Hand-over after the visit to the kit packer

The customer packs craft and science kits for a large toy company, which reopens the price every year. They want a motor-driven grasshopper on wheels, with wings, eyes and feelers, that a child builds at home or in class. They expect to sell 30,000 a year.

What they asked for:

- It must not roll smoothly. It should lurch and bob like an insect, and the child should be able to change its gait without tools.
- It crosses a 1 m table top in 15 s or less.
- It runs at 3 V and 0.75 W from ordinary shop-bought cells, for at least 5 hours of play on a set.
- Built, it is at most 230 mm long with its feelers and 90 mm wide. It weighs at most 150 g with cells.
- Children lean on it. A 40 N push down on the middle of the back, or 20 N on the switch, should leave no lasting damage.
- A child of eight builds it with an adult's help, using hand tools and glue. Nothing is soldered at home.
- Cells are changed without taking the toy apart.
- It is used indoors, on dry tables and smooth floors.
- It will be tested to EN 71-1 and EN IEC 62115. They mentioned exposed rod ends and short circuits as past failures.

The parts for one kit, without cells, should cost us no more than 2.50 euros. The toy company compares that figure with last year's kits, so tooling has to earn its place. Processes and suppliers are open.

---

**A lurch from plain wheels**

The gait decides the layout, so I start there. Legs on cranks would hop well, but each leg adds a pivot and a link, and 2.50 euros leaves little for them. A wheel mounted off its centre gives the same lurch with no extra piece. I put nine sockets in each wheel: one in the middle and a cross of eight at 5 and 10 mm radius. The child changes the gait by moving a wheel to another socket.

The normal setting is 10 mm off centre. How the wheels stand to each other then matters. The gearbox reaches 11.2 mm below the front axle, and the tyre radius is 19.8 mm. If both front wheels stood alike, the axle would drop to 9.8 mm and the gearbox would hit the floor. If they stood opposite, the nose would only rock sideways. I set them 115 degrees apart. With both on the floor, the middle of the axle moves 10 × cos 57.5° = 5.4 mm up and down. At its lowest that leaves 19.8 − 5.4 − 11.2 = 3.2 mm under the gearbox, somewhat less at its nose and edges as the toy pitches and rolls. The rear wheels stand opposite each other, which adds the side-to-side waddle.

**Drive and cells**

A ready-made 48:1 gearmotor with a hollow output shaft gives 120 rpm and 12 mN m at 3 V and 0.25 A, which is the 0.75 W asked for. At 30,000 a year I can't make gears for the price of this unit. A slower 120:1 version would turn at about 48 rpm. With the front tyres scrubbing, as estimated below, it would need about 30 s for the metre.

About 20% of the weight, 0.24 N, rests on the front wheels. Lifting it over a 10 mm throw takes 2.4 mN m. Full grip at the longest radius, with friction of 1, adds 0.24 × 29.8 = 7 mN m. The motor's 12 covers both.

Driving the rear wheels would put more weight on the driven tyres. But moving the 28 g gearmotor back brings the centre of mass to about 10 mm ahead of the rear axle, no more than the wheels' own throw, and the toy could rear up. So the gearmotor hangs under the head and the cells lie on the tail.

Two AAA cells hold about 1 Ah, or 4 hours. Two C cells weigh about 130 g, and the rest of the toy already weighs 74 g. Two AA cells weigh 46 g and hold about 2 Ah, or 8 hours. Their holder is bought with its knife switch and leads.

**A back of sawn pine**

A moulded chassis would need its own large tool. Pine needs only a saw and a drill, and glues well at home. The spine is 150 × 20 × 5 mm.

The 40 N push bends it by 40 × 95 / 4 = 950 N mm. On a section modulus of 83 mm³ that is 11 MPa, which is easy for clear pine at about 80. Twist is harder. The off-centre wheels seldom all touch, so the push can end up on one front wheel and the opposite rear one, about 20 N each. That twists the spine by about 20 × 34.4 = 690 N mm, or 5 MPa of shear, where clear pine bears about 8. A 3 mm spine would see about 13 MPa and split.

Two blocks of 20 × 20 × 10 mm share one saw setting and one 2.4 mm cross hole. One lies on the head and takes the feelers, a single chenille stem threaded through and twisted. The other hangs under the spine as the rear bearing and gets two extra pilot holes. Three wedges come from one triangular moulding with 15 mm legs. Two form the nose, where 15 mm covers the 10 mm block and the 5 mm spine. The third lies on its long face and offers two 45 degree slopes for the wings.

**Rods that set the phase**

Both axles are 2 mm nickel-plated C45, because the gearmotor's shaft takes that size. They must be hardened and tempered to a yield of at least 800 MPa, after forming and before plating, which the model doesn't call for yet. Each end has a flat that faces its wheel's centre, and every socket in the cross has its flat toward the middle of the wheel. Any outer socket therefore gives the right phase, and the child can't get it wrong.

The front rod slides through the 2.05 mm bore until a 5 mm knurl, 2.2 mm over its crests, bites. A headed flange stops it. We press this joint before packing. The rear rod is plain and runs in the pine with 0.4 mm of play. Two moulded LDPE collars leave 1 mm of end float.

One PP wheel mould serves all four places. The sockets are blind, so at least 1.3 mm of plastic covers each rod end. Their 1.92 mm bore is held to +0.03 / −0.035 mm, so even the loosest is 0.05 mm smaller than a full 2 mm rod. I expect 30 to 90 N to push a wheel on. A moulded rubber tyre stretches over a bead on the rim.

**Wings over the battery holder**

The wings are 0.4 mm card, die cut, since a cutting rule costs far less than a mould. The holder is 32.4 mm wide, so each wing bends outward by 16.5 degrees to pass it. Its lower edge stays about 2 mm inside the rear wheels' bosses. Moving the holder forward would load the driven wheels better, but there the wings stand closer together.

Foam tape holds the gearmotor, holder, connector and wings. It needs no screws or brackets, but the gearmotor needs a tie as well, as the check below shows.

**Leads, building and cell changes**

The holder's two leads pass round the right edge of the spine to a keyed two-pole connector underneath, where the motor's leads plug in. Polarity is fixed and nothing is soldered at home. The switch sits between the two cells, so the leads are dead when it is off. A stalled motor draws 0.5 A through a 2 A connector.

The axle block is glued and screwed on first. Its screw heads must sit flush, because the holder's tape covers them. Then come the head, nose and saddle, the gearmotor, holder and connector. The rear rod goes through its block and takes its collars. Each wheel is pushed on with the other end of the rod on a table. Feelers, eyes and wings follow. The cells slide in from behind, under the wings, and come out the same way with the rear end lifted.

**Check against the brief**

- Gait: the lurch is met, by geometry. Changing it without tools is missed for the tightest wheels, because a tight wheel may take up to 90 N to move, and that needs an adult. The sockets must grip more softly, for instance with slit bosses; their grip has to be tested with children of eight, and must still keep the rod ends covered in play. It must also hold the rod's flat when a child stops a driven wheel by hand, or the front wheels lose their 115 degrees.
- 1 m in 15 s: to be tested. The front tyres scrub, because two off-centre wheels on one rod want different speeds. I estimate 0.085 m/s, or 12 s.
- 3 V and 0.75 W: met by the motor's rating, 3 × 0.25 = 0.75 W at 12 mN m, above the 9.4 needed. Five hours: to be tested, 8 expected.
- Length: met, about 200 of 230 mm. Width: met, 76 of 90 mm. Mass: met, about 120 of 150 g.
- 40 N on the back: not met yet, as the rods must be hardened and the gearmotor tied on. Knot-free wood holds, and so will the rods once hardened. 20 N on one rear wheel acts 24.4 mm outside the block and gives 488 / 0.785 = 620 MPa in the rod. The front rod sees about 460 MPa where it leaves the gearmotor's shaft. Soft C45 yields near 400, so soft rods could stay bent. A thicker rear rod would need a second kind of wheel, and the gearmotor fixes the front one. So both rods stay at 2 mm and must be hardened and tempered to a yield of at least 800 MPa, 1.3 times the 620, which adds a heat treatment to their price. The same push pulls on one corner of the gearmotor's tape with about 0.5 MPa, near what foam tape bears. A tie round spine and gearbox must take that pull, and needs a test.
- 20 N on the switch: to be tested on the bought holder.
- Home building: no soldering, met. The push for the tightest wheels needs an adult and a trial.
- Cell change: met, as the cells slide out under the wings, past clips that give at about 7 N.
- EN 71-1 and EN IEC 62115: to be tested. Plastic covers the rod ends while the wheels are on, and a barrier keeps a straight pin from bridging the holder's two solder lugs. A pin can still bridge the motor's two solder tags, or the contacts at the cells' front ends, so these must be covered.
- 2.50 euros: not costed. Quotes must settle it before release, with the wheel, tyre and collar moulds included. The bought drive and holder, sawn pine, single wheel mould and card wings serve it.

The weak spot in use is grip. With a fifth of the weight on the driven wheels, the toy may stall on a slight slope or a slippery floor. Moving the rear wheels to their 5 mm sockets should help. The brief names smooth floors, so if it stalls there in trials, that must become the normal setting.

The model that follows still has the stiff wheel sockets and the bare contacts, and lacks the tie and the rods' hardening. I wouldn't release it until all four are put right.

design.py (build123d, millimetres) builds the pieces and their assembly, and ends with product, the parts list, where each made piece names the folder of its shop programs. Its other words: bodies: what moves as one, the first standing still; joins: how the copies of a body hold; joints: a tree, each at 0 in the pose drawn; flexible: thin and springy; stops: copies that meet at the end of a range; couples: gears, screws, belts and cables; rolls: how it runs on the floor; springs: their two ends; cables: drawn only; order: each copy with the way it comes from, and how far; show: about six seconds of the product at work; along: threaded on before the wire is fixed; wobbles: wheels off centre; bends: pressed aside as the other moves; in_place: wound, tied or threaded where it sits; yearly: how many are made in a year; spec: the ratings, loads, sizes and flows of such a product; drives: what moves each axis; tolerances: datums, sizes and fits that matter, by piece. Part 1 of 2:

FILE: design.py
"""Electric grasshopper: a pine spine on four off-centre wheels, driven by a 48:1 gearmotor from two AA cells."""

from math import acos, asin, cos, pi, radians, sin, sqrt, tan

from build123d import *


# Places are given on the toy: x from the front axle toward the tail, y to its right, z up from that axle.
BASE = (Align.CENTER, Align.CENTER, Align.MIN)
DRAFT = 0.6
TAPE = 1.0
RUN = 0.2  # play of moulded running fits
LEAD_IN = 0.3

# ---- Gearbox of the TT gearmotor, which is bought whole; X along the toy, Y up, Z from the seam toward the left
BOX_H, BOX_W, BOX_WALL, BOX_CORNER, BOX_EDGE = 22.4, 18.8, 1.2, 5.0, 0.8
BOX_NOSE, BOX_BACK = -11.2, 26.2
BOX_FLOOR = BOX_W / 2 - BOX_WALL
BULKHEAD = 1.4
SOCKET_END, SOCKET_W = 37.2, 17.6
LUG_X, LUG_H, LUG_T, LUG_HOLE = -13.7, 5.2, 2.8, 2.8
MOUNT_X, MOUNT_PITCH, MOUNT_D = 20.6, 17.5, 3.0  # TT mounting holes
SCREW_X, SCREW_PITCH, SCREW_D, SCREW_L, SCREW_LEAD, SCREW_SEAT, SCREW_PILOT = 23.0, 11.6, 1.7, 14.0, 0.6, 7.8, 1.4
PEG_D, PEG_L, FRONT_PEG, REAR_PEG = 1.6, 3.0, (-8.0, 8.0), (24.0, 9.0)
PEGS = [(x, side * y) for x, y in (FRONT_PEG, REAR_PEG) for side in (1, -1)]
HOOK_X, HOOK_L, HOOK_W, HOOK_H = 32.0, 4.5, 4.6, 1.6
NUB_D, NUB_H = 4.0, 2.0
PIN_D, PIN_L, PIN_FOOT = 2.0, 18.0, 8.3
SHAFT_D, SHAFT_FLATS, SHAFT_L, JOURNAL_L = 5.4, 3.7, 37.0, 20.0  # TT output shaft
JOURNAL_D, IDLER_SEAT_D = 5.5, 5.8  # the shaft's draft starts from these
FLATS_ANGLE = 60
STRAP_SPAN, STRAP_RING_D, STRAP_BEND_R, STRAP_PLAY = 17.4, 13.4, 1.5, 0.3
STRAP_T, STRAP_W, STRAP_EYE_W, STRAP_TIP, STRAP_EYE_L = 0.9, 7.4, 10.0, 29.6, 11.0

# ---- Gears: 29/8 x 36/9 x 28/17 x 30/15 = 47.8 to 1
MODULE, PRESSURE, SHIFT, ROOT_ROUND = 0.5, 20, 0.3, 0.15
WHEEL_THINNING, PINION_THINNING = 0.14, 0.06  # together, the backlash of a mesh
MESH_IN = 0.15  # the axes stand closer by half the bearings' play, which the load takes up
PINION_TEETH, CROWN_TEETH = 8, 29
CROWN_PINION_TEETH, IDLER_TEETH = 9, 36
IDLER_PINION_TEETH, SPUR_TEETH = 17, 28
SPUR_PINION_TEETH, OUTPUT_TEETH = 15, 30
PIN_X = MODULE * (SPUR_PINION_TEETH + OUTPUT_TEETH) / 2 - MESH_IN
CROWN_Z = (-4.1, -2.9, 3.3)  # back, root of the face teeth, end of the pinion
CROWN_TIP, CROWN_R = -1.7, (7.0, 8.0)
IDLER_Z = (-1.0, 1.0, 5.4)  # back, front of the wheel, end of the pinion
SPUR_Z = (3.5, 5.2, 7.8)
OUTPUT_Z = (5.6, 7.6)
PINION_X, PINION_L, PINION_BORE = 17.2, 5.8, 1.95

# ---- 130 motor; Z along its shaft from the front face
MOTOR_D, MOTOR_FLATS, CAN_L, MOTOR_L, CAN_WALL = 20.0, 15.0, 20.0, 25.0, 0.5
NOSE_BOSS_D, NOSE_BOSS_L, TAIL_BOSS_D, TAIL_BOSS_L = 6.0, 1.6, 10.0, 2.2
ROTOR_SHAFT_D, ROTOR_SHAFT_L = 2.0, 8.0
BUSH_D, BUSH_L = 4.6, 1.6
CORE_D, CORE_Z, COMMUTATOR_D = 12.8, (-13.5, -5.5), 3.6
TAG_X, TAG_Y, TAG_Z = 5.4, -9.2, -22.0
CHANNEL_W, CHANNEL_DEPTH, NOTCH_L, TAB_W, TAB_L = 3.6, 0.8, 2.4, 2.4, 1.2  # a tab on each round side of the can holds the end cap

# ---- Wood
SPINE_L, SPINE_W, SPINE_T, SPINE_X = 150.0, 20.0, 5.0, -5.5
SPINE_Z = BOX_H / 2 + TAPE
DECK_Z = SPINE_Z + SPINE_T
BLOCK_L, BLOCK_T, BLOCK_HOLE, BLOCK_HOLE_AT = 20.0, 10.0, 2.4, 16.4
WEDGE_LEG, WEDGE_T = 15.0, 10.0
WOOD_SCREW_D, WOOD_SCREW_L, WOOD_SCREW_PITCH = 1.6, 12.0, 10.0
WOOD_PILOT_D, WOOD_PILOT_L, WOOD_CLEAR_D = 1.1, 8.0, 1.8
SADDLE_X = 34.5
RIDGE_Z = DECK_Z + WEDGE_LEG / sqrt(2)

# ---- Running gear
WHEELBASE = 95.0
REAR_Z = SPINE_Z - BLOCK_HOLE_AT
ROD_D, FRONT_ROD_L, REAR_ROD_L = 2.0, 72.0, 68.0
ROD_SEAT = ROD_D - 0.08  # a wheel goes on with 30 to 90 N
SEAT_LIMITS, COLLAR_LIMITS = [-0.035, 0.03], [-0.02, 0.045]  # of the moulded bores, which must grip the thinnest rod
FLAT_AT, FLAT_L = 0.6, 4.5  # a flat at each end of a rod drives its wheel and sets its phase
HUB_BORE, KNURL_D, KNURL_L = 2.05, 2.2, 5.0  # the plain rod passes the output shaft freely, and only its knurl grips
KNURL_BLANK_D = 2.1  # headed to this, and rolled up to its crests at a pitch of 0.3
FLANGE_D, FLANGE_T = 3.2, 1.0  # stops the front rod on the output shaft's right end
RIM_D, RIM_W, RIM_WALL, WEB_T = 36.0, 3.2, 1.4, 1.8
DISH_D, DISH, DIMPLE_D, DIMPLE_H, MARK_D, MARK_H = 28.0, 0.2, 4.6, 0.7, 1.6, 0.3
BEAD_W, BEAD_H, TYRE_STRETCH = 1.1, 0.4, 0.8
TYRE_D, TYRE_W, TREAD_R = 39.6, 3.2, 1.2
THROW = 10.0  # radius of the outer sockets, on which the wheels run
BOSS_D, BOSS_L, SOCKET_FLOOR, SOCKET_GRIP, GUIDE_D = 4.0, 6.0, DISH + WEB_T, 3.0, 2.3
COLLAR_D, COLLAR_L, COLLAR_BORE, END_FLOAT = 5.6, 4.0, 1.9, 1.0
FRONT_PHASES, REAR_PHASE = (-20, 95), 22  # from the axle to the wheel's centre; the rear wheels stand opposite each other
# Each wheel: its axle's x and z, the y of its outer face, and its phase
WHEELS = [
    (0, 0, -(FRONT_ROD_L / 2 + SOCKET_FLOOR), FRONT_PHASES[0]),
    (0, 0, FRONT_ROD_L / 2 + SOCKET_FLOOR, FRONT_PHASES[1]),
    (WHEELBASE, REAR_Z, -(REAR_ROD_L / 2 + SOCKET_FLOOR), REAR_PHASE),
    (WHEELBASE, REAR_Z, REAR_ROD_L / 2 + SOCKET_FLOOR, REAR_PHASE + 180),
]

# ---- Holder for two IEC R6 (AA) cells, bought ready wired with its knife switch; origin under its front wall
HOLDER_X, HOLDER_Z = 82.0, DECK_Z + TAPE
HOLDER_L, HOLDER_W, HOLDER_H, HOLDER_WALL, END_WALL, HOLDER_CORNER = 67.0, 32.4, 16.0, 1.2, 1.5, 5.0
CELL_D, CELL_L, CELL_PITCH, CELL_PLAY = 14.3, 50.3, 15.4, 0.15
CELL_Z, BAY_R, BAY_END = HOLDER_WALL + CELL_D / 2, CELL_D / 2 + CELL_PLAY, 57.0
FRONT_H, FRONT_CORNER, FRONT_SIDE_H = 14.0, 8.5, 5.0  # low, to pass under the wings
CLIP_X, CLIP_L, CLIP_WRAP, CLIP_SLIT = 34.0, 14.0, 36, 1.0  # a clip must give 1.1, with about 7 N, to let its cell pass
DIVIDER_L, DIVIDER_W, DIVIDER_H = 18.0, 6.0, 13.5
STRIP_T = 0.4  # contact strip
RIVET_D, RIVET_HOLE, RIVET_GRIP = 2.0, 2.1, END_WALL + STRIP_T
RIVET_HEAD_D, RIVET_HEAD_H, RIVET_RIM_H, RIVET_TAIL_D, RIVET_TAIL_H = 4.6, 1.0, 0.3, 3.2, 0.6
RAMP_W, RAMP_H = 3.0, 0.8  # leads a cell's pip onto its contact
SPRING_D, SPRING_TIP_D, SPRING_WIRE = 7.5, 5.0, 0.5  # 9 long when free; it presses with 5 N
SPRING_L = BAY_END - END_WALL - RIVET_HEAD_H - CELL_L + SPRING_WIRE
TERMINAL_W, TERMINAL_DROP, TERMINAL_TAIL, TERMINAL_BEND_R, SOLDER_HOLE = 4.6, 4.0, 4.5, 0.4, 1.2
BARRIER_L, BARRIER_H = 6.0, 12.0  # no straight pin reaches both lugs past it

# ---- Knife switch: the link between the cells, under a hood at the tail
HOOD_END, HOOD_CORNER, HOOD_WALL, TAIL_SIDE_H = 63.0, 7.0, 1.1, 7.0
JAW_X, PIVOT_Z = BAY_END + END_WALL, 4.2
BLADE_X = JAW_X + STRIP_T
BLADE_W, BLADE_T, BLADE_L, LEAN = 5.5, 1.2, 21.5, 26  # it leans to the left when off, and as far to the right when on
KNOB_FROM, KNOB_TO, KNOB_W, KNOB_T, KNOB_KEY_AT, KNOB_KEY_D = 15.8, 22.5, 8.0, 3.6, 18.5, 1.8
PIVOT_SPRING_D, PIVOT_SPRING_WIRE, PIVOT_SPRING_L = 4.0, 0.5, 3.6  # 5 long when free; it presses the blade on the post with 7 N
PIVOT_HEAD_D, PIVOT_HEAD_H, SHOULDER_D, PIVOT_SHANK_D, DOOR_D = 4.6, 0.8, 2.6, 1.8, 5.2
PIVOT_HOLE, BLADE_HOLE, SHOULDER_L = PIVOT_SHANK_D + 0.1, SHOULDER_D + RUN, BLADE_T + PIVOT_SPRING_L
JAW_H, JAW_GAP, JAW_TIP, JAW_FOLD = 3.8, 1.5, 2.2, 10.4
# A pip on each jaw's leaf (7 N/mm) rides 0.6 over the blade and drops 0.3 into its hole: 70 N mm with friction, or 3.7 N at the knob
DETENT_R, DETENT_HOLE, PIP_D, PIP_H = 8.8, 1.4, 2.6, 0.9
JAW_Z = PIVOT_Z + DETENT_R * cos(radians(LEAN))

# ---- Leads, and their keyed two-pole connector under the spine
LEAD_D, POLE_PITCH = 1.2, 2.0
CONNECTOR_X, CONNECTOR_Z = 69.0, SPINE_Z - TAPE - 2.5  # the socket's mouth
LEAD_SOCKET, LEAD_PLUG, PLUG_IN, PLUG_GRIP, PLUG_KEY, PLUG_PLAY = (11.0, 7.0, 5.0), (10.0, 5.0, 3.0), 6.0, 1.5, 1.2, 0.1
PLUG_BARB, PLUG_BARB_AT = 0.4, 3.5

# ---- Wings, eyes and feelers
CARD_T, WING_TAPE = 0.4, 1.5
WING_BEND, WING_BEND_R, WING_BEND_AT, WING_SKEW = 16.5, 12.0, 3.0, 22
WING_OUTLINE = [(-6, -5), (2, -0.5), (13, -2), (41, -8.5), (72, -14.5), (100, -21), (109, -24.5), (112.5, -31.5), (108.5, -38), (93, -42.5),
                (68, -44), (47, -43.5), (28, -42.5), (13, -38), (0, -27.5), (-8.5, -17.5), (-9.5, -10.5)]
GEARBOX_PAD, HOLDER_PAD, SOCKET_PAD, WING_PAD = (31.0, 18.0), (56.0, 18.0), (10.0, 7.0), (8.0, 10.0)
EYE_D, EYE_BACK_T, EYE_DOME_D, EYE_DOME_H, EYE_FILM, PUPIL_D = 12.0, 0.5, 10.6, 3.4, 0.3, 7.4
EYE_X, EYE_Z = -11.5, 22.4
PILE_D, PILE_SQUEEZED, TUFT_PITCH, TUFT_H = 5.5, 2.5, 2.0, 0.25
FEELER_PATHS = [  # from the mouths of the hole in the head
    [(0, -13, -1.5), (0, -13.2, 3), (0, -11.5, 7.7), (1, -6, 8.4), (3, -1.5, 9.5), (6, 0, 14), (6, 2.5, 18.5), (4.5, 6, 22.5), (3.5, 8, 28),
     (2.5, 12, 49), (1, 14, 66), (-1.5, 15, 80.5), (-4.5, 16, 88.5), (-9.5, 16, 94), (-15, 16, 97), (-25, 16, 98), (-38, 16, 99)],
    [(0, 13, -1.5), (0.5, 13.2, 3), (2, 11.5, 7.7), (3.5, 6.5, 8.4), (3.5, 2, 10), (3.5, -0.5, 14.5), (5, -3, 19), (7, -7, 23.5), (7.5, -9, 31),
     (5, -12, 51), (3, -14, 66), (1.5, -15, 76), (-1, -15, 80.5), (-6, -15, 83.5), (-12, -15, 85.5), (-19, -15, 86.5), (-30, -16, 86), (-40, -17, 83), (-46, -18, 81.5)],
]


# ================================================================ Wood

def make_spine():
    with BuildPart() as spine:
        Box(SPINE_L, SPINE_W, SPINE_T, align=(Align.MIN, Align.CENTER, Align.MIN))
        # Screws of the axle block
        with Locations((WHEELBASE - SPINE_X, 0, SPINE_T)), GridLocations(0, WOOD_SCREW_PITCH, 1, 2):
            CounterSinkHole(WOOD_CLEAR_D / 2, WOOD_SCREW_D, counter_sink_angle=90)
    return spine.part


def make_head_block():
    with BuildPart() as block:
        Box(BLOCK_L, SPINE_W, BLOCK_T, align=(Align.MIN, Align.CENTER, Align.CENTER))
        with Locations(Plane.XZ * Pos(BLOCK_HOLE_AT, 0)):
            add(bore(BLOCK_HOLE, -SPINE_W / 2, SPINE_W / 2), mode=Mode.SUBTRACT)
    return block.part


def make_axle_block():
    with BuildPart() as block:
        add(make_head_block())
        # Pilot holes
        with Locations(Plane.YZ), GridLocations(WOOD_SCREW_PITCH, 0, 2, 1):
            Cylinder(WOOD_PILOT_D / 2, WOOD_PILOT_L, align=BASE, mode=Mode.SUBTRACT)
    return block.part


def make_wedge():
    with BuildPart() as wedge:
        with BuildSketch():
            Polygon((0, 0), (WEDGE_LEG, 0), (0, WEDGE_LEG), align=None)
        extrude(amount=WEDGE_T)
    return wedge.part


# ================================================================ Gearbox

def flatted(diameter, flats):
    """A circle between two flats that lie along X."""
    with BuildSketch() as outline:
        Circle(diameter / 2)
        Rectangle(2 * diameter, flats, mode=Mode.INTERSECT)
    return outline.sketch


def bore(diameter, z0, z1, blind=False):
    """The room of a bore along Z, with a lead-in at z0 and, unless it is blind, at z1."""
    radius, lead = diameter / 2, LEAD_IN if z1 > z0 else -LEAD_IN
    far_end = [(radius, z1)] if blind else [(radius, z1 - lead), (radius + LEAD_IN, z1)]
    with BuildPart() as room:
        with BuildSketch(Plane.XZ):
            Polygon((0, z0), (radius + LEAD_IN, z0), (radius, z0 + lead), *far_end, (0, z1), align=None)
        revolve(axis=Axis.Z)
    return room.part


def motor_socket(diameter, flats, start, end):
    """Half of the motor's socket, or of the room in it, with draft on its ends."""
    with BuildPart() as socket:
        extrude(Plane.YZ.offset(start - 1) * flatted(diameter, flats), end - start + 2)
        with BuildSketch(), Locations(((start + end) / 2, 0)):
            Rectangle(end - start, 2 * diameter)
        extrude(amount=flats, taper=DRAFT, mode=Mode.INTERSECT)
    return socket.part


def gearbox_room():
    """The room for the gears in one half, between the corner bosses."""
    with BuildPart() as room:
        with BuildSketch(), Locations((BOX_NOSE + BOX_WALL, 0)):
            Rectangle(BOX_BACK - BULKHEAD - BOX_NOSE - BOX_WALL, BOX_H - 2 * BOX_WALL, align=(Align.MIN, Align.CENTER))
        extrude(amount=BOX_FLOOR, taper=DRAFT)
        fillet(room.edges().group_by(Axis.Z)[-1], BOX_WALL / 3)
        # Each boss runs out into its corner
        bosses = ((*FRONT_PEG, 1.7, -1), (MOUNT_X, MOUNT_PITCH / 2, 2.5, 1), (SCREW_X, SCREW_PITCH / 2, 2.1, 1))
        for x, y, radius, toward in bosses:
            for side in (1, -1):
                with BuildSketch(), Locations((x + toward * (BOX_CORNER - radius), side * (y + BOX_CORNER - radius))):
                    RectangleRounded(2 * BOX_CORNER, 2 * BOX_CORNER, radius)
                extrude(amount=BOX_FLOOR, taper=-DRAFT, mode=Mode.SUBTRACT)
    return room.part


def gearbox_half():
    """What case and cover have in common; the seam is at Z = 0."""
    with BuildPart() as half:
        with BuildSketch() as plan:
            with Locations((BOX_NOSE, 0)):
                Rectangle(BOX_BACK - BOX_NOSE, BOX_H, align=(Align.MIN, Align.CENTER))
            fillet(plan.vertices().group_by(Axis.X)[0], BOX_CORNER)
        extrude(amount=BOX_W / 2, taper=DRAFT)
        fillet(half.edges().group_by(Axis.Z)[-1].sort_by(Axis.X)[:-1], BOX_EDGE)
        add(motor_socket(BOX_H - 0.2, SOCKET_W, BOX_BACK - 1, SOCKET_END))
        # Nose lug
        with BuildSketch() as lug:
            with Locations((LUG_X - LUG_H / 2, 0)):
                Rectangle(LUG_H + 0.5, LUG_H, align=(Align.MIN, Align.CENTER))
            fillet(lug.vertices().group_by(Axis.X)[0], 0.8)
            with Locations((LUG_X, 0)):
                Circle(LUG_HOLE / 2, mode=Mode.SUBTRACT)
        extrude(amount=LUG_T / 2)
        # Hook for the strap, with a ramp toward the motor
        with BuildSketch(Plane.XZ), Locations((HOOK_X, SOCKET_W / 2)):
            Polygon((0, 0), (HOOK_L, 0), (1, HOOK_H), (0, HOOK_H), align=None)
        extrude(amount=HOOK_W / 2, both=True)
        add(gearbox_room(), mode=Mode.SUBTRACT)
        add(motor_socket(MOTOR_D + 0.1, MOTOR_FLATS + 0.1, BOX_BACK - 0.05, SOCKET_END + 1), mode=Mode.SUBTRACT)
        with Locations(Plane.YZ.offset(BOX_BACK - BULKHEAD / 2)):
            Cylinder(NOSE_BOSS_D / 2 + 0.05, 2 * BULKHEAD, mode=Mode.SUBTRACT)
        with BuildSketch(), Locations((MOUNT_X, 0)), GridLocations(0, MOUNT_PITCH, 1, 2):
            Circle(MOUNT_D / 2)
        extrude(amount=BOX_W / 2, taper=DRAFT, mode=Mode.SUBTRACT)
    return half.part


def make_gear_case():
    bearing = JOURNAL_D + RUN
    with BuildPart() as case:
        add(gearbox_half())
        # Bearing tube: the idler runs on its end, and it is cut back to pass the crown gear
        with BuildSketch(Plane.XY.offset(BOX_FLOOR)):
            Circle(bearing / 2 + BOX_WALL)
        extrude(amount=-(BOX_FLOOR + IDLER_Z[0] - RUN), taper=DRAFT)
        with BuildSketch(Plane.XY.offset(RUN * 3 - CROWN_Z[0])), Locations((1.2, 0)):
            Rectangle(bearing, 2 * bearing, align=(Align.MIN, Align.CENTER))
        extrude(amount=CROWN_Z[0], taper=-DRAFT, mode=Mode.SUBTRACT)
        with BuildSketch(Plane.XY.offset(BOX_W / 2)):
            Circle(bearing / 2)
        extrude(amount=-BOX_W / 2, taper=-DRAFT, mode=Mode.SUBTRACT)
        # Boss that holds the gear pin upright; the cover's nub shuts it in
        with BuildSketch(Plane.XY.offset(BOX_FLOOR)), Locations((PIN_X, 0)):
            Circle(2.3)
        extrude(amount=-(BOX_FLOOR + CROWN_Z[0] - RUN), taper=DRAFT)
        with Locations((PIN_X, 0)):
            add(bore(PIN_D - 0.03, RUN - CROWN_Z[0], PIN_FOOT, blind=True), mode=Mode.SUBTRACT)
        with BuildSketch(), Locations((SCREW_X, 0)), GridLocations(0, SCREW_PITCH, 1, 2):
            Circle(SCREW_PILOT / 2)
        extrude(amount=BOX_FLOOR, taper=DRAFT, mode=Mode.SUBTRACT)
        # Pegs that locate the cover; the corners under them are cored from outside
        with BuildSketch(), Locations(*PEGS):
            Circle(PEG_D / 2)
        extrude(amount=-PEG_L, taper=DRAFT)
        chamfer(case.edges().group_by(Axis.Z)[0], 0.3)
        with BuildSketch(Plane.XY.offset(BOX_W / 2)), Locations(*PEGS):
            Circle(PEG_D / 2 + 0.1)
        extrude(amount=-BOX_FLOOR, taper=DRAFT, mode=Mode.SUBTRACT)
    return case.part


def make_gear_cover():
    with BuildPart() as cover:
        add(gearbox_half())
        add(bore(JOURNAL_D + RUN, BOX_FLOOR, BOX_W / 2, blind=True), mode=Mode.SUBTRACT)
        # Nub over the end of the gear pin
        with Locations((PIN_X, 0, BOX_W / 2)):
            Cylinder(NUB_D / 2, NUB_H, align=BASE)
        fillet(cover.edges().group_by(Axis.Z)[-1], 0.5)
        with Locations((PIN_X, 0)):
            add(bore(PIN_D + 0.06, BOX_FLOOR, PIN_L - PIN_FOOT + 0.3, blind=True), mode=Mode.SUBTRACT)
        with BuildSketch(Plane.XY.offset(SCREW_SEAT)), Locations((SCREW_X, 0)), GridLocations(0, SCREW_PITCH, 1, 2):
            Circle(SCREW_D + 0.05)
        extrude(amount=BOX_W / 2 - SCREW_SEAT, mode=Mode.SUBTRACT)
        with BuildSketch(Plane.XY.offset(SCREW_SEAT)), Locations((SCREW_X, 0)), GridLocations(0, SCREW_PITCH, 1, 2):
            Circle(SCREW_D / 2 + 0.1)
        extrude(amount=-SCREW_SEAT, taper=-DRAFT, mode=Mode.SUBTRACT)
        with BuildSketch(), Locations(*PEGS):
            Circle(PEG_D / 2 + 0.05)
        extrude(amount=BOX_FLOOR, taper=DRAFT, mode=Mode.SUBTRACT)
    return cover.part


def gear_outline(teeth, thinning, shift=0.0, dedendum=1.5):
    """Involute teeth with round roots; one tooth points along +X."""
    pitch = MODULE * teeth / 2
    base, root, tip = pitch * cos(radians(PRESSURE)), pitch - (dedendum - shift) * MODULE, pitch + (1 + shift) * MODULE
    thickness = MODULE * (pi / 2 + 2 * shift * tan(radians(PRESSURE))) - thinning

    def flank(radius, tooth, side):
        pressure = acos(min(base / radius, 1))
        half = thickness / (2 * pitch) + tan(radians(PRESSURE)) - radians(PRESSURE) - (tan(pressure) - pressure)
        angle = 2 * pi * tooth / teeth + side * half
        return radius * cos(angle), radius * sin(angle)

    foot = root + ROOT_ROUND
    start = max(base, foot)
    with BuildSketch() as outline:
        with BuildLine():
            for tooth in range(teeth):
                for side in (-1, 1):
                    ThreePointArc(*(flank(r, tooth, side) for r in (start, (start + tip) / 2, tip)))
                    if foot < base:
                        Line(flank(foot, tooth, side), flank(base, tooth, side))
                Line(flank(tip, tooth, -1), flank(tip, tooth, 1))
                gap = pi * (2 * tooth + 1) / teeth
                ThreePointArc(flank(foot, tooth, 1), (root * cos(gap), root * sin(gap)), flank(foot, tooth + 1, -1))
        make_face()
    return outline.sketch


def make_pinion():
    with BuildPart() as pinion:
        extrude(gear_outline(PINION_TEETH, PINION_THINNING, SHIFT, dedendum=1.25), PINION_L, dir=(0, 0, 1))
        depth = PINION_X + PINION_L - (BOX_BACK - ROTOR_SHAFT_L)
        add(bore(PINION_BORE, 0, depth, blind=True), mode=Mode.SUBTRACT)
    return pinion.part


def make_crown_gear():
    back, root, top = CROWN_Z
    with BuildPart() as crown:
        # Face tooth: its flanks lie flatter toward the rim
        for radius, foot, land in ((CROWN_R[0], 1.0, 0.4), (CROWN_R[1] - 0.1, 1.5, 0.15)):
            with BuildSketch(Plane.YZ.offset(radius)):
                Polygon((-foot / 2, root), (foot / 2, root), (land / 2, CROWN_TIP), (-land / 2, CROWN_TIP), align=None)
        tooth = loft(mode=Mode.PRIVATE)
        with Locations((0, 0, back)):
            Cylinder(CROWN_R[1], root - back, align=BASE)
        with PolarLocations(0, CROWN_TEETH):
            add(tooth)
        extrude(Pos(0, 0, root) * gear_outline(CROWN_PINION_TEETH, PINION_THINNING, SHIFT), top - root, dir=(0, 0, 1))
        add(bore(PIN_D + RUN, back, top), mode=Mode.SUBTRACT)
    return crown.part


def make_idler_gear():
    back, front, top = IDLER_Z
    with BuildPart() as idler:
        extrude(Pos(0, 0, back) * gear_outline(IDLER_TEETH, WHEEL_THINNING, -SHIFT), front - back, dir=(0, 0, 1))
        extrude(Pos(0, 0, front) * gear_outline(IDLER_PINION_TEETH, PINION_THINNING), top - front, dir=(0, 0, 1))
        # The bore follows the shaft's draft
        narrow, wide = (IDLER_SEAT_D + RUN) / 2 - (top - back) * tan(radians(DRAFT)), (IDLER_SEAT_D + RUN) / 2
        with BuildSketch(Plane.XZ):
            Polygon((0, back), (narrow + LEAD_IN, back), (narrow, back + LEAD_IN), (wide, top), (0, top), align=None)
        revolve(axis=Axis.Z, mode=Mode.SUBTRACT)
    return idler.part


def make_spur_gear():
    back, front, top = SPUR_Z
    with BuildPart() as spur:
        extrude(Pos(0, 0, back) * gear_outline(SPUR_TEETH, WHEEL_THINNING), front - back, dir=(0, 0, 1))
        extrude(Pos(0, 0, front) * gear_outline(SPUR_PINION_TEETH, PINION_THINNING), top - front, dir=(0, 0, 1))
        with Locations((0, 0, top)):
            Cylinder(2.2, BOX_FLOOR - RUN - top, align=BASE)  # thrust collar
        add(bore(PIN_D + RUN, back, BOX_FLOOR - RUN), mode=Mode.SUBTRACT)
    return spur.part


def make_output_gear():
    back, front = OUTPUT_Z
    collar, end, slope = BOX_FLOOR - RUN, SHAFT_L / 2, tan(radians(DRAFT))
    with BuildPart() as output:
        with BuildSketch(Plane.XZ):
            Polygon((0, -end), (IDLER_SEAT_D / 2 - slope * (end + back), -end), (IDLER_SEAT_D / 2, back), (SHAFT_D / 2 + 1, back),
                    (SHAFT_D / 2 + 1, collar), (JOURNAL_D / 2, collar), (JOURNAL_D / 2 - slope * (end - collar), end), (0, end), align=None)
        revolve(axis=Axis.Z)
        chamfer(output.edges().group_by(Axis.Z)[0] + output.edges().group_by(Axis.Z)[-1], LEAD_IN)
        for side in (1, -1):
            with BuildSketch(Plane.XY.offset(side * JOURNAL_L / 2)), PolarLocations(SHAFT_FLATS / 2 + slope * (end - JOURNAL_L / 2) / 2, 2, FLATS_ANGLE + 90):
                Rectangle(SHAFT_D / 2, 2 * SHAFT_D, align=(Align.MIN, Align.CENTER))
            extrude(amount=side * (end - JOURNAL_L / 2), taper=-DRAFT, mode=Mode.SUBTRACT)
        extrude(Pos(0, 0, back) * gear_outline(OUTPUT_TEETH, WHEEL_THINNING), front - back, dir=(0, 0, 1))
        add(bore(HUB_BORE, -end, end), mode=Mode.SUBTRACT)
    return output.part


def make_motor_strap():
    """A U round the motor's tail, with an eye in each leg; Z runs from the tail toward the hooks."""
    length, window = BOX_BACK + MOTOR_L - STRAP_TIP, BOX_BACK + MOTOR_L - HOOK_X + STRAP_PLAY
    root = STRAP_SPAN / 2
    tip = root + length * tan(radians(DRAFT))
    with BuildPart() as strap:
        with BuildSketch(Plane.XZ) as section:
            Polygon((0, 0), (0, -STRAP_T), (root + STRAP_T, -STRAP_T), (tip + STRAP_T, length), (tip, length), (root, 0), align=None)
            inside, outside = section.vertices().sort_by_distance((root, 0, 0))[:2]
            fillet(inside, STRAP_BEND_R)
            fillet(outside, STRAP_BEND_R + STRAP_T)
            mirror(about=Plane.YZ)
        extrude(amount=STRAP_EYE_W / 2, both=True)
        with BuildSketch(Plane.YZ):
            Rectangle(STRAP_W, 2 * length)
            with Locations((0, length - STRAP_EYE_L / 2)):
                RectangleRounded(STRAP_EYE_W, STRAP_EYE_L, 1.0)
            with Locations((0, window)):
                Rectangle(HOOK_W + 0.4, HOOK_L + STRAP_PLAY + 0.5, align=(Align.CENTER, Align.MAX), mode=Mode.SUBTRACT)
        extrude(amount=SOCKET_W, both=True, mode=Mode.INTERSECT)
        with BuildSketch():
            Circle(STRAP_RING_D / 2)
        extrude(amount=-STRAP_T)
        Hole(TAIL_BOSS_D / 2 + 0.1)
    return strap.part


# ================================================================ Motor of the gearmotor

def make_motor_can():
    with BuildPart() as can:
        extrude(flatted(MOTOR_D, MOTOR_FLATS), -CAN_L)
        fillet(can.edges().group_by(Axis.Z)[-1], 0.6)
        Cylinder(NOSE_BOSS_D / 2, NOSE_BOSS_L, align=BASE)
        extrude(Pos(0, 0, -CAN_WALL) * flatted(MOTOR_D - 2 * CAN_WALL, MOTOR_FLATS - 2 * CAN_WALL), -CAN_L, mode=Mode.SUBTRACT)
        Hole(BUSH_D / 2)
        with Locations(Plane.YZ * Pos(0, -2.4)):
            Cylinder(0.8, MOTOR_D + 1, mode=Mode.SUBTRACT)  # vents
        with BuildSketch(Plane.YZ), Locations((0, NOTCH_L - CAN_L)):
            Rectangle(CHANNEL_W, NOTCH_L, align=(Align.CENTER, Align.MAX))
            Rectangle(TAB_W, TAB_L, align=(Align.CENTER, Align.MAX), mode=Mode.SUBTRACT)
        extrude(amount=MOTOR_D, both=True, mode=Mode.SUBTRACT)
    return can.part


def make_motor_magnet():
    with BuildPart() as magnet:
        with BuildSketch(Plane.XY.offset(CORE_Z[0] - 2)):
            Circle(MOTOR_D / 2 - CAN_WALL)
            Circle(CORE_D / 2 + 0.4, mode=Mode.SUBTRACT)
            Rectangle(MOTOR_D, 11, align=(Align.MIN, Align.CENTER), mode=Mode.INTERSECT)
        extrude(amount=CORE_Z[1] - CORE_Z[0] + 4)
    return magnet.part


def make_motor_bush():
    with BuildPart() as bush:
        Cylinder(BUSH_D / 2, BUSH_L, align=BASE)
        Hole(ROTOR_SHAFT_D / 2 + 0.02)
    return bush.part


def make_motor_brush():
    """Solder tag and leaf in one strip; Z = 0 is its middle."""
    touch = COMMUTATOR_D / 2 + 0.02
    with BuildPart() as brush:
        with BuildSketch():
            Polygon((TAG_X - 0.15, TAG_Y - 1.2), (TAG_X + 0.15, TAG_Y - 1.2), (TAG_X + 0.15, -4), (touch + 0.3, -1.5), (touch + 0.3, 1.5),
                    (touch, 1.5), (touch, -1.65), (TAG_X - 0.15, -4.15), align=None)
        extrude(amount=1.1, both=True)
        with Locations(Plane.YZ.offset(TAG_X) * Pos(TAG_Y, 0)):
            Cylinder(0.6, 1, mode=Mode.SUBTRACT)
    return brush.part


def make_motor_end_cap():
    with BuildPart() as cap:
        extrude(Pos(0, 0, -CAN_L) * flatted(MOTOR_D, MOTOR_FLATS), CAN_L - MOTOR_L)
        fillet(cap.edges().group_by(Axis.Z)[0], 0.8)
        extrude(Pos(0, 0, -CAN_L) * flatted(MOTOR_D - 2 * CAN_WALL, MOTOR_FLATS - 2 * CAN_WALL), 1.5)
        with Locations((0, 0, -MOTOR_L - TAIL_BOSS_L)):
            Cylinder(TAIL_BOSS_D / 2, TAIL_BOSS_L, align=BASE)
        chamfer(cap.edges().group_by(Axis.Z)[0], 0.4)
        with BuildSketch(Plane.XY.offset(-MOTOR_L)), GridLocations(MOTOR_D, 0, 2, 1):
            RectangleRounded(2 * CHANNEL_DEPTH, CHANNEL_W, 0.4)
        extrude(amount=MOTOR_L - CAN_L + NOTCH_L - TAB_L, mode=Mode.SUBTRACT)
        extrude(Pos(0, 0, 1.2 - MOTOR_L) * flatted(MOTOR_D - 3, MOTOR_FLATS - 3), MOTOR_L, mode=Mode.SUBTRACT)
        with Locations((0, 0, 1.2 - MOTOR_L - BUSH_L)):
            Cylinder(BUSH_D / 2, BUSH_L, align=BASE, mode=Mode.SUBTRACT)
        Hole(ROTOR_SHAFT_D / 2 + 0.2, MOTOR_L + TAIL_BOSS_L)
        with Locations(*BRUSH_SEATS):
            add(make_motor_brush(), mode=Mode.SUBTRACT)
    return cap.part


def make_motor_armature():
    """Shaft and three-pole core."""
    with BuildPart() as armature:
        with BuildSketch(Plane.XY.offset(CORE_Z[0])):
            Circle(CORE_D / 2)
            Circle(CORE_D / 2 - 1, mode=Mode.SUBTRACT)
            with PolarLocations(CORE_D / 2, 3, start_angle=60):
                Rectangle(4, 1.6, mode=Mode.SUBTRACT)
            with PolarLocations(0, 3):
                Rectangle(CORE_D / 2 - 0.5, 1.8, align=(Align.MIN, Align.CENTER))
            Circle(COMMUTATOR_D / 2)
        extrude(amount=CORE_Z[1] - CORE_Z[0])
        with Locations((0, 0, -MOTOR_L - TAIL_BOSS_L)):
            Cylinder(ROTOR_SHAFT_D / 2, MOTOR_L + TAIL_BOSS_L + ROTOR_SHAFT_L, align=BASE)
        chamfer(armature.edges().group_by(Axis.Z)[-1], 0.2)
        with Locations((0, 0, -1.1)):
            Cylinder(COMMUTATOR_D / 2, 1, align=BASE)  # thrust washer
    return armature.part


def make_motor_coil():
    with BuildPart() as coil:
        with BuildSketch(Plane.YZ.offset(2.0)), Locations((0, sum(CORE_Z) / 2)):
            RectangleRounded(5.6, CORE_Z[1] - CORE_Z[0] + 4, 2.2)
            Rectangle(1.8, CORE_Z[1] - CORE_Z[0], mode=Mode.SUBTRACT)
        extrude(amount=2.5)
    return coil.part


def make_motor_commutator():
    with BuildPart() as commutator:
        with Locations((0, 0, 1.3 - MOTOR_L)):
            Cylinder(COMMUTATOR_D / 2, 5.5, align=BASE)
            with PolarLocations(COMMUTATOR_D / 2, 3):
                Box(0.6, 0.3, 5.5, align=BASE, mode=Mode.SUBTRACT)
        with Locations((0, 0, 6.8 - MOTOR_L)):
            Cylinder(3.0, 1.2, align=BASE)
        Hole(ROTOR_SHAFT_D / 2, MOTOR_L)
    return commutator.part


BRUSH_SEATS = [Pos(0, 0, TAG_Z), Pos(0, 0, TAG_Z) * Rot(0, 180, 0)]


# ================================================================ Running gear

def axle_rod(length, phases):
    """Z points to the toy's left. The flat at each end faces that wheel's centre."""
    with BuildPart() as rod:
        Cylinder(ROD_D / 2, length)
        chamfer(rod.edges().filter_by(GeomType.CIRCLE), LEAD_IN)
        for side, phase in zip((1, -1), phases):
            with BuildSketch(Plane.XY.offset(side * length / 2)), PolarLocations(FLAT_AT, 1, phase):
                Rectangle(ROD_D, ROD_D, align=(Align.MIN, Align.CENTER))
            extrude(amount=-side * FLAT_L, mode=Mode.SUBTRACT)
    return rod.part


def make_front_axle():
    seat = -SHAFT_L / 2
    with BuildPart() as axle:
        add(axle_rod(FRONT_ROD_L, FRONT_PHASES))
        with Locations((0, 0, seat - FLANGE_T)):
            Cylinder(FLANGE_D / 2, FLANGE_T, align=BASE)
        # Straight knurl, drawn plain at its crests
        with BuildSketch(Plane.XZ):
            Polygon((0, seat), (KNURL_D / 2, seat), (KNURL_D / 2, seat + KNURL_L), (ROD_D / 2, seat + KNURL_L + LEAD_IN), (0, seat + KNURL_L + LEAD_IN), align=None)
        revolve(axis=Axis.Z)
    return axle.part


def make_rear_axle():
    return axle_rod(REAR_ROD_L, (0, 180))


def wheel_socket():
    """A blind D-shaped seat with a lead-in; its flat lies toward -X, and the axle stops on its floor."""
    seat = -SOCKET_FLOOR - SOCKET_GRIP
    with BuildPart() as socket:
        with BuildSketch(Plane.XZ) as section:
            Polygon((0, -SOCKET_FLOOR), (ROD_SEAT / 2, -SOCKET_FLOOR), (ROD_SEAT / 2, seat), (GUIDE_D / 2, -BOSS_L), (0, -BOSS_L), align=None)
            fillet(section.vertices().sort_by_distance((ROD_SEAT / 2, 0, -SOCKET_FLOOR))[0], LEAD_IN)
        revolve(axis=Axis.Z)
        with BuildSketch(Plane.XZ):
            Polygon((-FLAT_AT, 0), (-FLAT_AT, seat), (-FLAT_AT - LEAD_IN, -BOSS_L), (-GUIDE_D, -BOSS_L), (-GUIDE_D, 0), align=None)
        extrude(amount=GUIDE_D, both=True, mode=Mode.SUBTRACT)
    return socket.part


def make_wheel():
    """The outer face is at Z = 0; nine sockets stand on the inner side."""
    rim, middle, web = RIM_D / 2, -RIM_W / 2, -DISH - WEB_T
    cross = [*PolarLocations(THROW / 2, 4).locations, *PolarLocations(THROW, 4).locations]
    with BuildPart() as wheel:
        with BuildSketch(Plane.XZ):
            Polygon((0, -DIMPLE_H), (DIMPLE_D / 2 - 0.3, -DIMPLE_H), (DIMPLE_D / 2, -DISH), (DISH_D / 2 - DISH, -DISH), (DISH_D / 2, 0), (rim - 0.05, 0),
                    (rim, middle + BEAD_W / 2 + BEAD_H), (rim + BEAD_H, middle + BEAD_W / 2), (rim + BEAD_H, middle - BEAD_W / 2), (rim, middle - BEAD_W / 2 - BEAD_H),
                    (rim - 0.05, -RIM_W), (rim - RIM_WALL, -RIM_W), (rim - RIM_WALL - 0.3, web), (0, web), align=None)
        revolve(axis=Axis.Z)
        with BuildSketch(Plane.XY.offset(web)), Locations((0, 0), *cross):
            Circle(BOSS_D / 2)
        extrude(amount=-BOSS_L - web, taper=DRAFT)
        fillet(wheel.edges().filter_by_position(Axis.Z, web - 0.01, web + 0.01).filter_by(GeomType.CIRCLE), WEB_T / 4)
        with Locations((0, 0), *cross):
            add(wheel_socket(), mode=Mode.SUBTRACT)
        # A shallow mark on the outer face, over each socket of the cross
        with BuildSketch(Plane.XY.offset(-DISH)), Locations(*cross):
            Circle(MARK_D / 2)
        extrude(amount=-MARK_H, taper=30, mode=Mode.SUBTRACT)
    return wheel.part


def make_tyre():
    """Drawn slack: it is stretched over the wheel, whose bead lies in its groove. Z = 0 is its middle plane."""
    bore = (RIM_D - TYRE_STRETCH) / 2
    with BuildPart() as tyre:
        with BuildSketch(Plane.XZ) as section:
            Polygon((bore, -TYRE_W / 2), (TYRE_D / 2, -TYRE_W / 2), (TYRE_D / 2, TYRE_W / 2), (bore, TYRE_W / 2), (bore, BEAD_W / 2 + BEAD_H),
                    (bore + BEAD_H, BEAD_W / 2), (bore + BEAD_H, -BEAD_W / 2), (bore, -BEAD_W / 2 - BEAD_H), align=None)
            fillet(section.vertices().group_by(Axis.X)[-1], TREAD_R)
        revolve(axis=Axis.Z)
    return tyre.part


def make_collar():
    with BuildPart() as collar:
        with BuildSketch():
            Circle(COLLAR_D / 2)
        extrude(amount=COLLAR_L, taper=4)
        fillet(collar.edges().group_by(Axis.Z)[-1], 0.7)
        add(bore(COLLAR_BORE, 0, COLLAR_L, blind=True), mode=Mode.SUBTRACT)
    return collar.part


# ================================================================ Cell holder and switch, bought as one

def arch(width, height, corner):
    """A section across the holder, with round upper corners."""
    with BuildSketch() as outline:
        Rectangle(width, height, align=(Align.CENTER, Align.MIN))
        fillet(outline.vertices().group_by(Axis.Y)[-1], corner)
    return outline.sketch


def make_cell_holder():
    side = HOLDER_W / 2 - HOLDER_WALL
    clip_from, clip_to = CLIP_X - CLIP_L / 2, CLIP_X + CLIP_L / 2
    with BuildPart() as holder:
        Box(BAY_END, HOLDER_W, HOLDER_WALL, align=(Align.MIN, Align.CENTER, Align.MIN))
        extrude(Plane.YZ * arch(HOLDER_W, FRONT_H, FRONT_CORNER), END_WALL)
        extrude(Plane.YZ.offset(BAY_END) * arch(HOLDER_W, HOLDER_H, HOOD_CORNER), HOOD_END - BAY_END)
        extrude(Plane.YZ.offset(HOLDER_L) * arch(HOLDER_W, HOLDER_H, HOLDER_CORNER), -END_WALL)
        # Side walls, with a slit each side of the clip
        for start, end, height in ((0, clip_from - CLIP_SLIT, FRONT_SIDE_H), (clip_from, clip_to, CELL_Z), (clip_to + CLIP_SLIT, BAY_END, CELL_Z), (HOOD_END, HOLDER_L, TAIL_SIDE_H)):
            with Locations((start, side, 0), (start, -side - HOLDER_WALL, 0)):
                Box(end - start, HOLDER_WALL, height, align=Align.MIN)
        # Each clip curls over its cell and holds it against the divider
        with BuildSketch(Plane.YZ.offset(CLIP_X)):
            with BuildLine():
                CenterArc((CELL_PITCH / 2, CELL_Z), BAY_R + HOLDER_WALL / 2, 0, CLIP_WRAP)
            trace(line_width=HOLDER_WALL)
            mirror(about=Plane.YZ)
        extrude(amount=CLIP_L / 2, both=True)
        with BuildSketch(Plane.YZ.offset(CLIP_X)):
            Rectangle(DIVIDER_W, CELL_Z, align=(Align.CENTER, Align.MIN))
            with Locations((0, CELL_Z)), GridLocations(CELL_PITCH, 0, 2, 1):
                Circle(BAY_R, mode=Mode.SUBTRACT)
            Rectangle(CELL_PITCH - 2 * BAY_R, DIVIDER_H, align=(Align.CENTER, Align.MIN))
        extrude(amount=DIVIDER_L / 2, both=True)
        # A ramp over each plus contact, and a pocket for each spring's end turn
        for x, toward, y, top in ((END_WALL, 1, CELL_PITCH / 2, FRONT_H), (BAY_END, -1, -CELL_PITCH / 2, HOLDER_H)):
            foot = CELL_Z + RIVET_HEAD_D / 2 + RUN
            with BuildSketch(Plane.XZ.offset(-y)):
                Polygon((x, foot), (x + toward * RAMP_H, foot), (x, top - RUN), align=None)
            extrude(amount=RAMP_W / 2, both=True)
            with Locations(Plane.YZ.offset(x) * Pos(-y, CELL_Z)):
                Cylinder(SPRING_D / 2 + RUN, 2 * SPRING_WIRE, mode=Mode.SUBTRACT)
        with Locations(Plane.YZ * Pos(0, CELL_Z)), GridLocations(CELL_PITCH, 0, 2, 1):
            Cylinder(RIVET_HOLE / 2, 2 * BLADE_X, mode=Mode.SUBTRACT)
        # Barrier between the two lugs
        Box(BARRIER_L, HOLDER_WALL, BARRIER_H, align=(Align.MAX, Align.CENTER, Align.MIN))
        # The hood shuts the jaws in and is open below; the slot in its roof guides the blade, and the slot's ends are the stops
        extrude(Plane.YZ.offset(JAW_X) * arch(2 * side, HOLDER_H - HOLDER_WALL, HOOD_CORNER - HOLDER_WALL), HOOD_END - HOOD_WALL - JAW_X, mode=Mode.SUBTRACT)
        with BuildSketch(Plane.YZ.offset(BLADE_X - RUN / 2)), Locations((0, PIVOT_Z)):
            root = BLADE_W / 2 / cos(radians(LEAN))
            reach = root + HOLDER_H * tan(radians(LEAN))
            Polygon((-root, 0), (root, 0), (reach, HOLDER_H), (-reach, HOLDER_H), align=None)
        extrude(amount=BLADE_T + RUN, mode=Mode.SUBTRACT)
        with Locations(Plane.YZ.offset(JAW_X) * Pos(0, PIVOT_Z)):
            Cylinder(PIVOT_HOLE / 2, 2 * END_WALL, mode=Mode.SUBTRACT)
            Cylinder(DOOR_D / 2, HOLDER_L - JAW_X, align=BASE, mode=Mode.SUBTRACT)
    return holder.part


def make_contact_rivet():
    """As set. Its domed head, above Z = 0, is a plus contact, or clinches a spring's end turn."""
    head, shank, tail = RIVET_HEAD_D / 2, RIVET_D / 2, RIVET_TAIL_D / 2
    with BuildPart() as rivet:
        with BuildSketch(Plane.XZ):
            with BuildLine():
                Polyline((0, RIVET_HEAD_H), (0, -RIVET_GRIP - RIVET_TAIL_H), (tail, -RIVET_GRIP - RIVET_TAIL_H), (tail, -RIVET_GRIP), (shank, -RIVET_GRIP), (shank, 0), (head, 0), (head, RIVET_RIM_H))
                crown = Line((0, RIVET_HEAD_H), (shank / 2, RIVET_HEAD_H))
                TangentArc(crown @ 1, (head, RIVET_RIM_H), tangent=(1, 0))
            make_face()
        revolve(axis=Axis.Z)
        fillet(rivet.edges().group_by(Axis.Z)[0], 0.3)
    return rivet.part


def make_cell_spring():
    """A conical coil, drawn plain; its end turn is curled in under the rivet's head."""
    foot, tip = SPRING_D / 2, SPRING_TIP_D / 2
    with BuildPart() as spring:
        with BuildSketch(Plane.XZ):
            Polygon((RIVET_HOLE / 2, 0), (foot, 0), (foot, SPRING_WIRE), (tip, SPRING_L), (tip - SPRING_WIRE, SPRING_L), (foot - SPRING_WIRE, SPRING_WIRE), (RIVET_HOLE / 2, SPRING_WIRE), align=None)
        revolve(axis=Axis.Z)
    return spring.part


def make_pivot_spring():
    with BuildPart() as spring:
        Cylinder(PIVOT_SPRING_D / 2, PIVOT_SPRING_L, align=BASE)
        Hole(PIVOT_SPRING_D / 2 - PIVOT_SPRING_WIRE)
    return spring.part


def make_pivot_rivet():
    """As set. Its shoulder clamps the post to the wall and leaves the blade and its spring their room."""
    grip = SHOULDER_L + STRIP_T + END_WALL
    with BuildPart() as rivet:
        Cylinder(PIVOT_HEAD_D / 2, PIVOT_HEAD_H, align=BASE)
        for diameter, z, length in ((SHOULDER_D, 0, SHOULDER_L), (PIVOT_SHANK_D, 0, grip), (RIVET_TAIL_D, -grip, RIVET_TAIL_H)):
            with Locations((0, 0, z - length)):
                Cylinder(diameter / 2, length, align=BASE)
        fillet(rivet.edges().group_by(Axis.Z)[0] + rivet.edges().group_by(Axis.Z)[-1], 0.3)
    return rivet.part


def make_solder_lug():
    """Its tail stands off the wall, and takes its lead before the lug is riveted on; X points down, Z away from the wall."""
    with BuildPart() as lug:
        with BuildSketch(Plane.XZ) as section:
            Polygon((-TERMINAL_W / 2, 0), (TERMINAL_DROP + STRIP_T, 0), (TERMINAL_DROP + STRIP_T, TERMINAL_TAIL), (TERMINAL_DROP, TERMINAL_TAIL),
                    (TERMINAL_DROP, STRIP_T), (-TERMINAL_W / 2, STRIP_T), align=None)
            outside, inside = section.vertices().sort_by_distance((TERMINAL_DROP + STRIP_T, 0, 0))[:2]
            fillet(inside, TERMINAL_BEND_R)
            fillet(outside, TERMINAL_BEND_R + STRIP_T)
        extrude(amount=TERMINAL_W / 2, both=True)
        fillet(lug.edges().filter_by(Axis.Z).group_by(Axis.X)[0] + lug.edges().filter_by(Axis.X).group_by(Axis.Z)[-1], 1.5)
        Hole(RIVET_HOLE / 2)
        with Locations(Plane.YZ.offset(TERMINAL_DROP) * Pos(0, TERMINAL_TAIL - 1.5)):
            Cylinder(SOLDER_HOLE / 2, 4 * STRIP_T, mode=Mode.SUBTRACT)
    return lug.part


def make_switch_jaw():
    """A strip folded back on itself, drawn as it stands when the blade is out. Seen from behind: X to the right, Y up, Z off the wall."""
    fold = (JAW_GAP + STRIP_T) / 2
    with BuildPart() as jaw:
        with BuildSketch(Plane.XZ.offset(-JAW_Z)):
            with BuildLine():
                leg = Line((JAW_TIP, STRIP_T / 2), (JAW_FOLD, STRIP_T / 2))
                bend = JernArc(leg @ 1, leg % 1, fold, 180)
                PolarLine(bend @ 1, JAW_FOLD - JAW_TIP, direction=bend % 1)
            trace(line_width=STRIP_T)
        extrude(amount=JAW_H / 2, both=True)
        with Locations((DETENT_R * sin(radians(LEAN)), JAW_Z, STRIP_T + JAW_GAP - PIP_H)):
            Cone(PIP_D / 2 - PIP_H, PIP_D / 2, PIP_H, align=BASE)
        # Foot, riveted to a cell's contact
        with BuildSketch(), Locations((CELL_PITCH / 2, CELL_Z)):
            Circle(TERMINAL_W / 2)
            Rectangle(TERMINAL_W, JAW_Z - CELL_Z, align=(Align.CENTER, Align.MIN))
            Circle(RIVET_HOLE / 2, mode=Mode.SUBTRACT)
        extrude(amount=STRIP_T)
    return jaw.part


def make_switch_post():
    """The jaw's mirror image, with an arm on which the blade turns; it holds the blade when the switch is off."""
    with BuildPart() as post:
        add(make_switch_jaw())
        mirror(about=Plane.YZ, mode=Mode.REPLACE)
        with BuildSketch():
            with BuildLine():
                Line((0, PIVOT_Z), (-CELL_PITCH / 2, CELL_Z))
            trace(line_width=TERMINAL_W - 1)
            with Locations((0, PIVOT_Z)):
                Circle(BLADE_W / 2)
                Circle(PIVOT_HOLE / 2, mode=Mode.SUBTRACT)
            with Locations((-CELL_PITCH / 2, CELL_Z)):
                Circle(RIVET_HOLE / 2, mode=Mode.SUBTRACT)
        extrude(amount=STRIP_T)
    return post.part


def make_switch_blade():
    with BuildPart() as blade:
        with BuildSketch():
            with Locations(((BLADE_L - BLADE_W / 2) / 2, 0)):
                SlotCenterToCenter(BLADE_L - BLADE_W / 2, BLADE_W)
            for along, diameter in ((0, BLADE_HOLE), (DETENT_R, DETENT_HOLE), (KNOB_KEY_AT, KNOB_KEY_D)):
                with Locations((along, 0)):
                    Circle(diameter / 2, mode=Mode.SUBTRACT)
        extrude(amount=BLADE_T / 2, both=True)
    return blade.part

def make_switch_knob():
    """Moulded over the end of the blade, and keyed through its hole."""
    with BuildPart() as knob:
        with BuildSketch() as outline:
            with Locations((KNOB_FROM, 0)):
                Rectangle(KNOB_TO - KNOB_FROM, KNOB_W, align=(Align.MIN, Align.CENTER))
            fillet(outline.vertices().group_by(Axis.X)[-1], 3.0)
            fillet(outline.vertices().group_by(Axis.X)[0], 1.0)
        extrude(amount=KNOB_T / 2, both=True)
        fillet(knob.edges().group_by(Axis.Z)[0] + knob.edges().group_by(Axis.Z)[-1], 0.5)
        add(make_switch_blade(), mode=Mode.SUBTRACT)
    return knob.part


# ================================================================ Wings, eyes, feelers and tape

def wing_outline(tilt=0.0):
    """The flat card, as it appears when tilted about the bend."""
    with BuildSketch() as outline:
        with BuildLine():
            Spline(*[(x * cos(radians(tilt)), y) for x, y in WING_OUTLINE], periodic=True)
        make_face()
    return outline.sketch


def make_left_wing():
    """The root lies flat on Z = 0; from X = 0 the card bends up to clear the holder."""
    half = WING_BEND / 2
    with BuildPart() as wing:
        with BuildSketch(Plane.XZ):
            with BuildLine():
                root = Line((-20, CARD_T / 2), (0, CARD_T / 2))
                bend = JernArc(root @ 1, root % 1, WING_BEND_R + CARD_T / 2, WING_BEND)
                PolarLine(bend @ 1, 115, direction=bend % 1)
            trace(line_width=CARD_T)
        extrude(amount=50, both=True)
        # The outline, seen square to the middle of the bend
        with BuildSketch(Plane.XY.rotated((0, -half, 0))):
            add(wing_outline(half))
        extrude(amount=30, both=True, mode=Mode.INTERSECT)
    return wing.part


def make_right_wing():
    with BuildPart() as wing:
        add(make_left_wing())
        mirror(about=Plane.XZ, mode=Mode.REPLACE)
    return wing.part


def tape_pad(size, thickness):
    with BuildPart() as pad:
        with BuildSketch():
            RectangleRounded(*size, 0.5)
        extrude(amount=thickness)
    return pad.part


def make_gearbox_pad():
    return tape_pad(GEARBOX_PAD, TAPE)


def make_holder_pad():
    return tape_pad(HOLDER_PAD, TAPE)


def make_socket_pad():
    return tape_pad(SOCKET_PAD, TAPE)


def make_wing_pad():
    return tape_pad(WING_PAD, WING_TAPE)


def make_eye_back():
    with BuildPart() as back:
        Cylinder(EYE_D / 2, EYE_BACK_T, align=BASE)
    return back.part


def make_eye_pupil():
    with BuildPart() as pupil:
        Cylinder(PUPIL_D / 2, EYE_FILM, align=BASE)
    return pupil.part


def eye_bubble(film):
    """The room under the dome, grown by a film."""
    radius = EYE_DOME_D / 2 - EYE_FILM + film
    with BuildPart() as bubble:
        with BuildSketch(Plane.XZ) as section:
            with BuildLine():
                Polyline((0, EYE_DOME_H - EYE_FILM + film), (0, 0), (radius, 0), (radius - 0.1, 1.0))
                Spline((radius - 0.1, 1.0), (0, EYE_DOME_H - EYE_FILM + film), tangents=((-0.1, 1), (-1, 0)))
            make_face()
        revolve(axis=Axis.Z)
    return bubble.part


def make_eye_dome():
    with BuildPart() as dome:
        Cylinder(EYE_D / 2, EYE_FILM, align=BASE)
        add(eye_bubble(EYE_FILM))
        add(eye_bubble(0), mode=Mode.SUBTRACT)
    return dome.part


def make_feelers():
    """One chenille stem: squeezed through the head, twisted above it and bent forward; its pile stands in tufts."""
    # The wire's ends are turned back into the pile
    with BuildPart() as feelers:
        with Locations(Plane.XZ):
            Cylinder(PILE_SQUEEZED / 2, SPINE_W + PILE_D)
        for points in FEELER_PATHS:
            with BuildLine():
                path = Spline(*points)
            count = 2 * round(path.length / TUFT_PITCH)
            across = Vector(1, 0, 0)
            for k in range(count + 1):
                along = path % (k / count)
                across = (across - along * across.dot(along)).normalized()
                diameter = PILE_D - 1.5 if k in (0, count) else PILE_D + TUFT_H * (1 if k % 2 else -1)
                with BuildSketch(Plane(path @ (k / count), across, along)):
                    Circle(diameter / 2)
            loft(ruled=True)
    return feelers.part


# ================================================================ Standard parts

def make_cell():
    with BuildPart() as cell:
        Cylinder(CELL_D / 2, CELL_L - 1.2, align=BASE)
        fillet(cell.edges().filter_by(GeomType.CIRCLE), 0.5)
        Cylinder(2.55, CELL_L, align=BASE)
    return cell.part


def make_gear_pin():
    with BuildPart() as pin:
        Cylinder(PIN_D / 2, PIN_L, align=BASE)
        chamfer(pin.edges().filter_by(GeomType.CIRCLE), 0.2)
    return pin.part


def cross_recess(span, depth):
    with BuildPart() as recess:
        with BuildSketch():
            Rectangle(span, 0.45)
            Rectangle(0.45, span)
        extrude(amount=-depth)
    return recess.part


def make_gearbox_screw():
    with BuildPart() as screw:
        with BuildSketch(Plane.XZ):
            Polygon((0, -SCREW_L), (0.15, -SCREW_L), (SCREW_D / 2, 1.4 - SCREW_L), (SCREW_D / 2, 0), (1.6, 0), (1.6, 0.8), (1.1, 1.4), (0, 1.4), align=None)
        revolve(axis=Axis.Z)
        with Locations((0, 0, 1.4)):
            add(cross_recess(2.0, 0.9), mode=Mode.SUBTRACT)
    return screw.part


def make_wood_screw():
    with BuildPart() as screw:
        with BuildSketch(Plane.XZ):
            Polygon((0, -WOOD_SCREW_L), (0.05, -WOOD_SCREW_L), (WOOD_SCREW_D / 2, 1.2 * WOOD_SCREW_D - WOOD_SCREW_L),
                    (WOOD_SCREW_D / 2, -WOOD_SCREW_D / 2), (WOOD_SCREW_D, 0), (0, 0), align=None)
        revolve(axis=Axis.Z)
        add(cross_recess(1.6, 0.6), mode=Mode.SUBTRACT)
    return screw.part


def make_lead_plug():
    """X = 0 is the socket's mouth. The rib on its right keys it, and the barb below clicks into the socket's window."""
    length, width, height = LEAD_PLUG
    with BuildPart() as plug:
        with Locations((PLUG_IN, 0)):
            Box(length, width, height, align=(Align.MAX, Align.CENTER, Align.CENTER))
        chamfer(plug.edges().group_by(Axis.X)[-1], LEAD_IN)
        with Locations((0, width / 2)):
            Box(PLUG_IN - 1, PLUG_KEY, PLUG_KEY, align=(Align.MIN, Align.CENTER, Align.CENTER))
        with Locations((PLUG_IN - length, 0)):
            Box(PLUG_GRIP, *LEAD_SOCKET[1:], align=(Align.MIN, Align.CENTER, Align.CENTER))
        with BuildSketch(Plane.XZ), Locations((PLUG_BARB_AT, -height / 2)):
            Polygon((0, 0), (PLUG_BARB, -PLUG_BARB), (4 * PLUG_BARB, 0), align=None)
        extrude(amount=PLUG_KEY / 2, both=True)
    return plug.part


def make_lead_socket():
    _, width, height = LEAD_PLUG
    along = (Align.MIN, Align.CENTER, Align.CENTER)
    with BuildPart() as socket:
        Box(*LEAD_SOCKET, align=along)
        Box(PLUG_IN, width + 2 * PLUG_PLAY, height + 2 * PLUG_PLAY, align=along, mode=Mode.SUBTRACT)
        chamfer(socket.faces().sort_by(Axis.X)[0].inner_wires()[0].edges(), LEAD_IN)
        with Locations((0, width / 2)):
            Box(PLUG_IN, LEAD_SOCKET[1] - width + 1, PLUG_KEY + 2 * PLUG_PLAY, align=along, mode=Mode.SUBTRACT)
        with Locations((PLUG_BARB_AT, 0)):
            Box(PLUG_IN - PLUG_BARB_AT, PLUG_KEY + 2 * PLUG_PLAY, LEAD_SOCKET[2], align=(Align.MIN, Align.CENTER, Align.MAX), mode=Mode.SUBTRACT)
    return socket.part


# ================================================================ Places

def wheel_centre(x, z, y, angle):
    return Vector(x + THROW * cos(radians(angle)), y - RIM_W / 2 * (1 if y > 0 else -1), z + THROW * sin(radians(angle)))


def stance():
    """The toy rests on its left front wheel and both rear wheels, and so leans a little."""
    front, _, left, right = (wheel_centre(*wheel) for wheel in WHEELS)
    up = (left - front).cross(right - front).normalized()
    lean = asin(abs(up.Y))
    reach = (TYRE_D / 2 - TREAD_R) * cos(lean) + (TYRE_W / 2 - TREAD_R) * sin(lean) + TREAD_R
    floor = Plane(origin=up * (front.dot(up) - reach), x_dir=Vector(0, 1, 0).cross(up), z_dir=up)
    return floor.location.inverse()


def frame(origin, x_dir, z_dir):
    return Plane(origin=origin, x_dir=x_dir, z_dir=z_dir).location


X, Y, Z = Vector(1, 0, 0), Vector(0, 1, 0), Vector(0, 0, 1)
TOY = stance()
GEARBOX = TOY * frame((0, 0, 0), X, -Y)
MOTOR = TOY * frame((BOX_BACK, 0, 0), Z, -X)
HOLDER = TOY * Pos(HOLDER_X, 0, HOLDER_Z)
JAWS = HOLDER * frame((JAW_X, 0, 0), Y, X)
LEVER = HOLDER * frame((BLADE_X + BLADE_T / 2, 0, PIVOT_Z), Z, X) * Rot(0, 0, LEAN)
PIVOT = HOLDER * frame((BLADE_X + SHOULDER_L, 0, PIVOT_Z), Z, X)
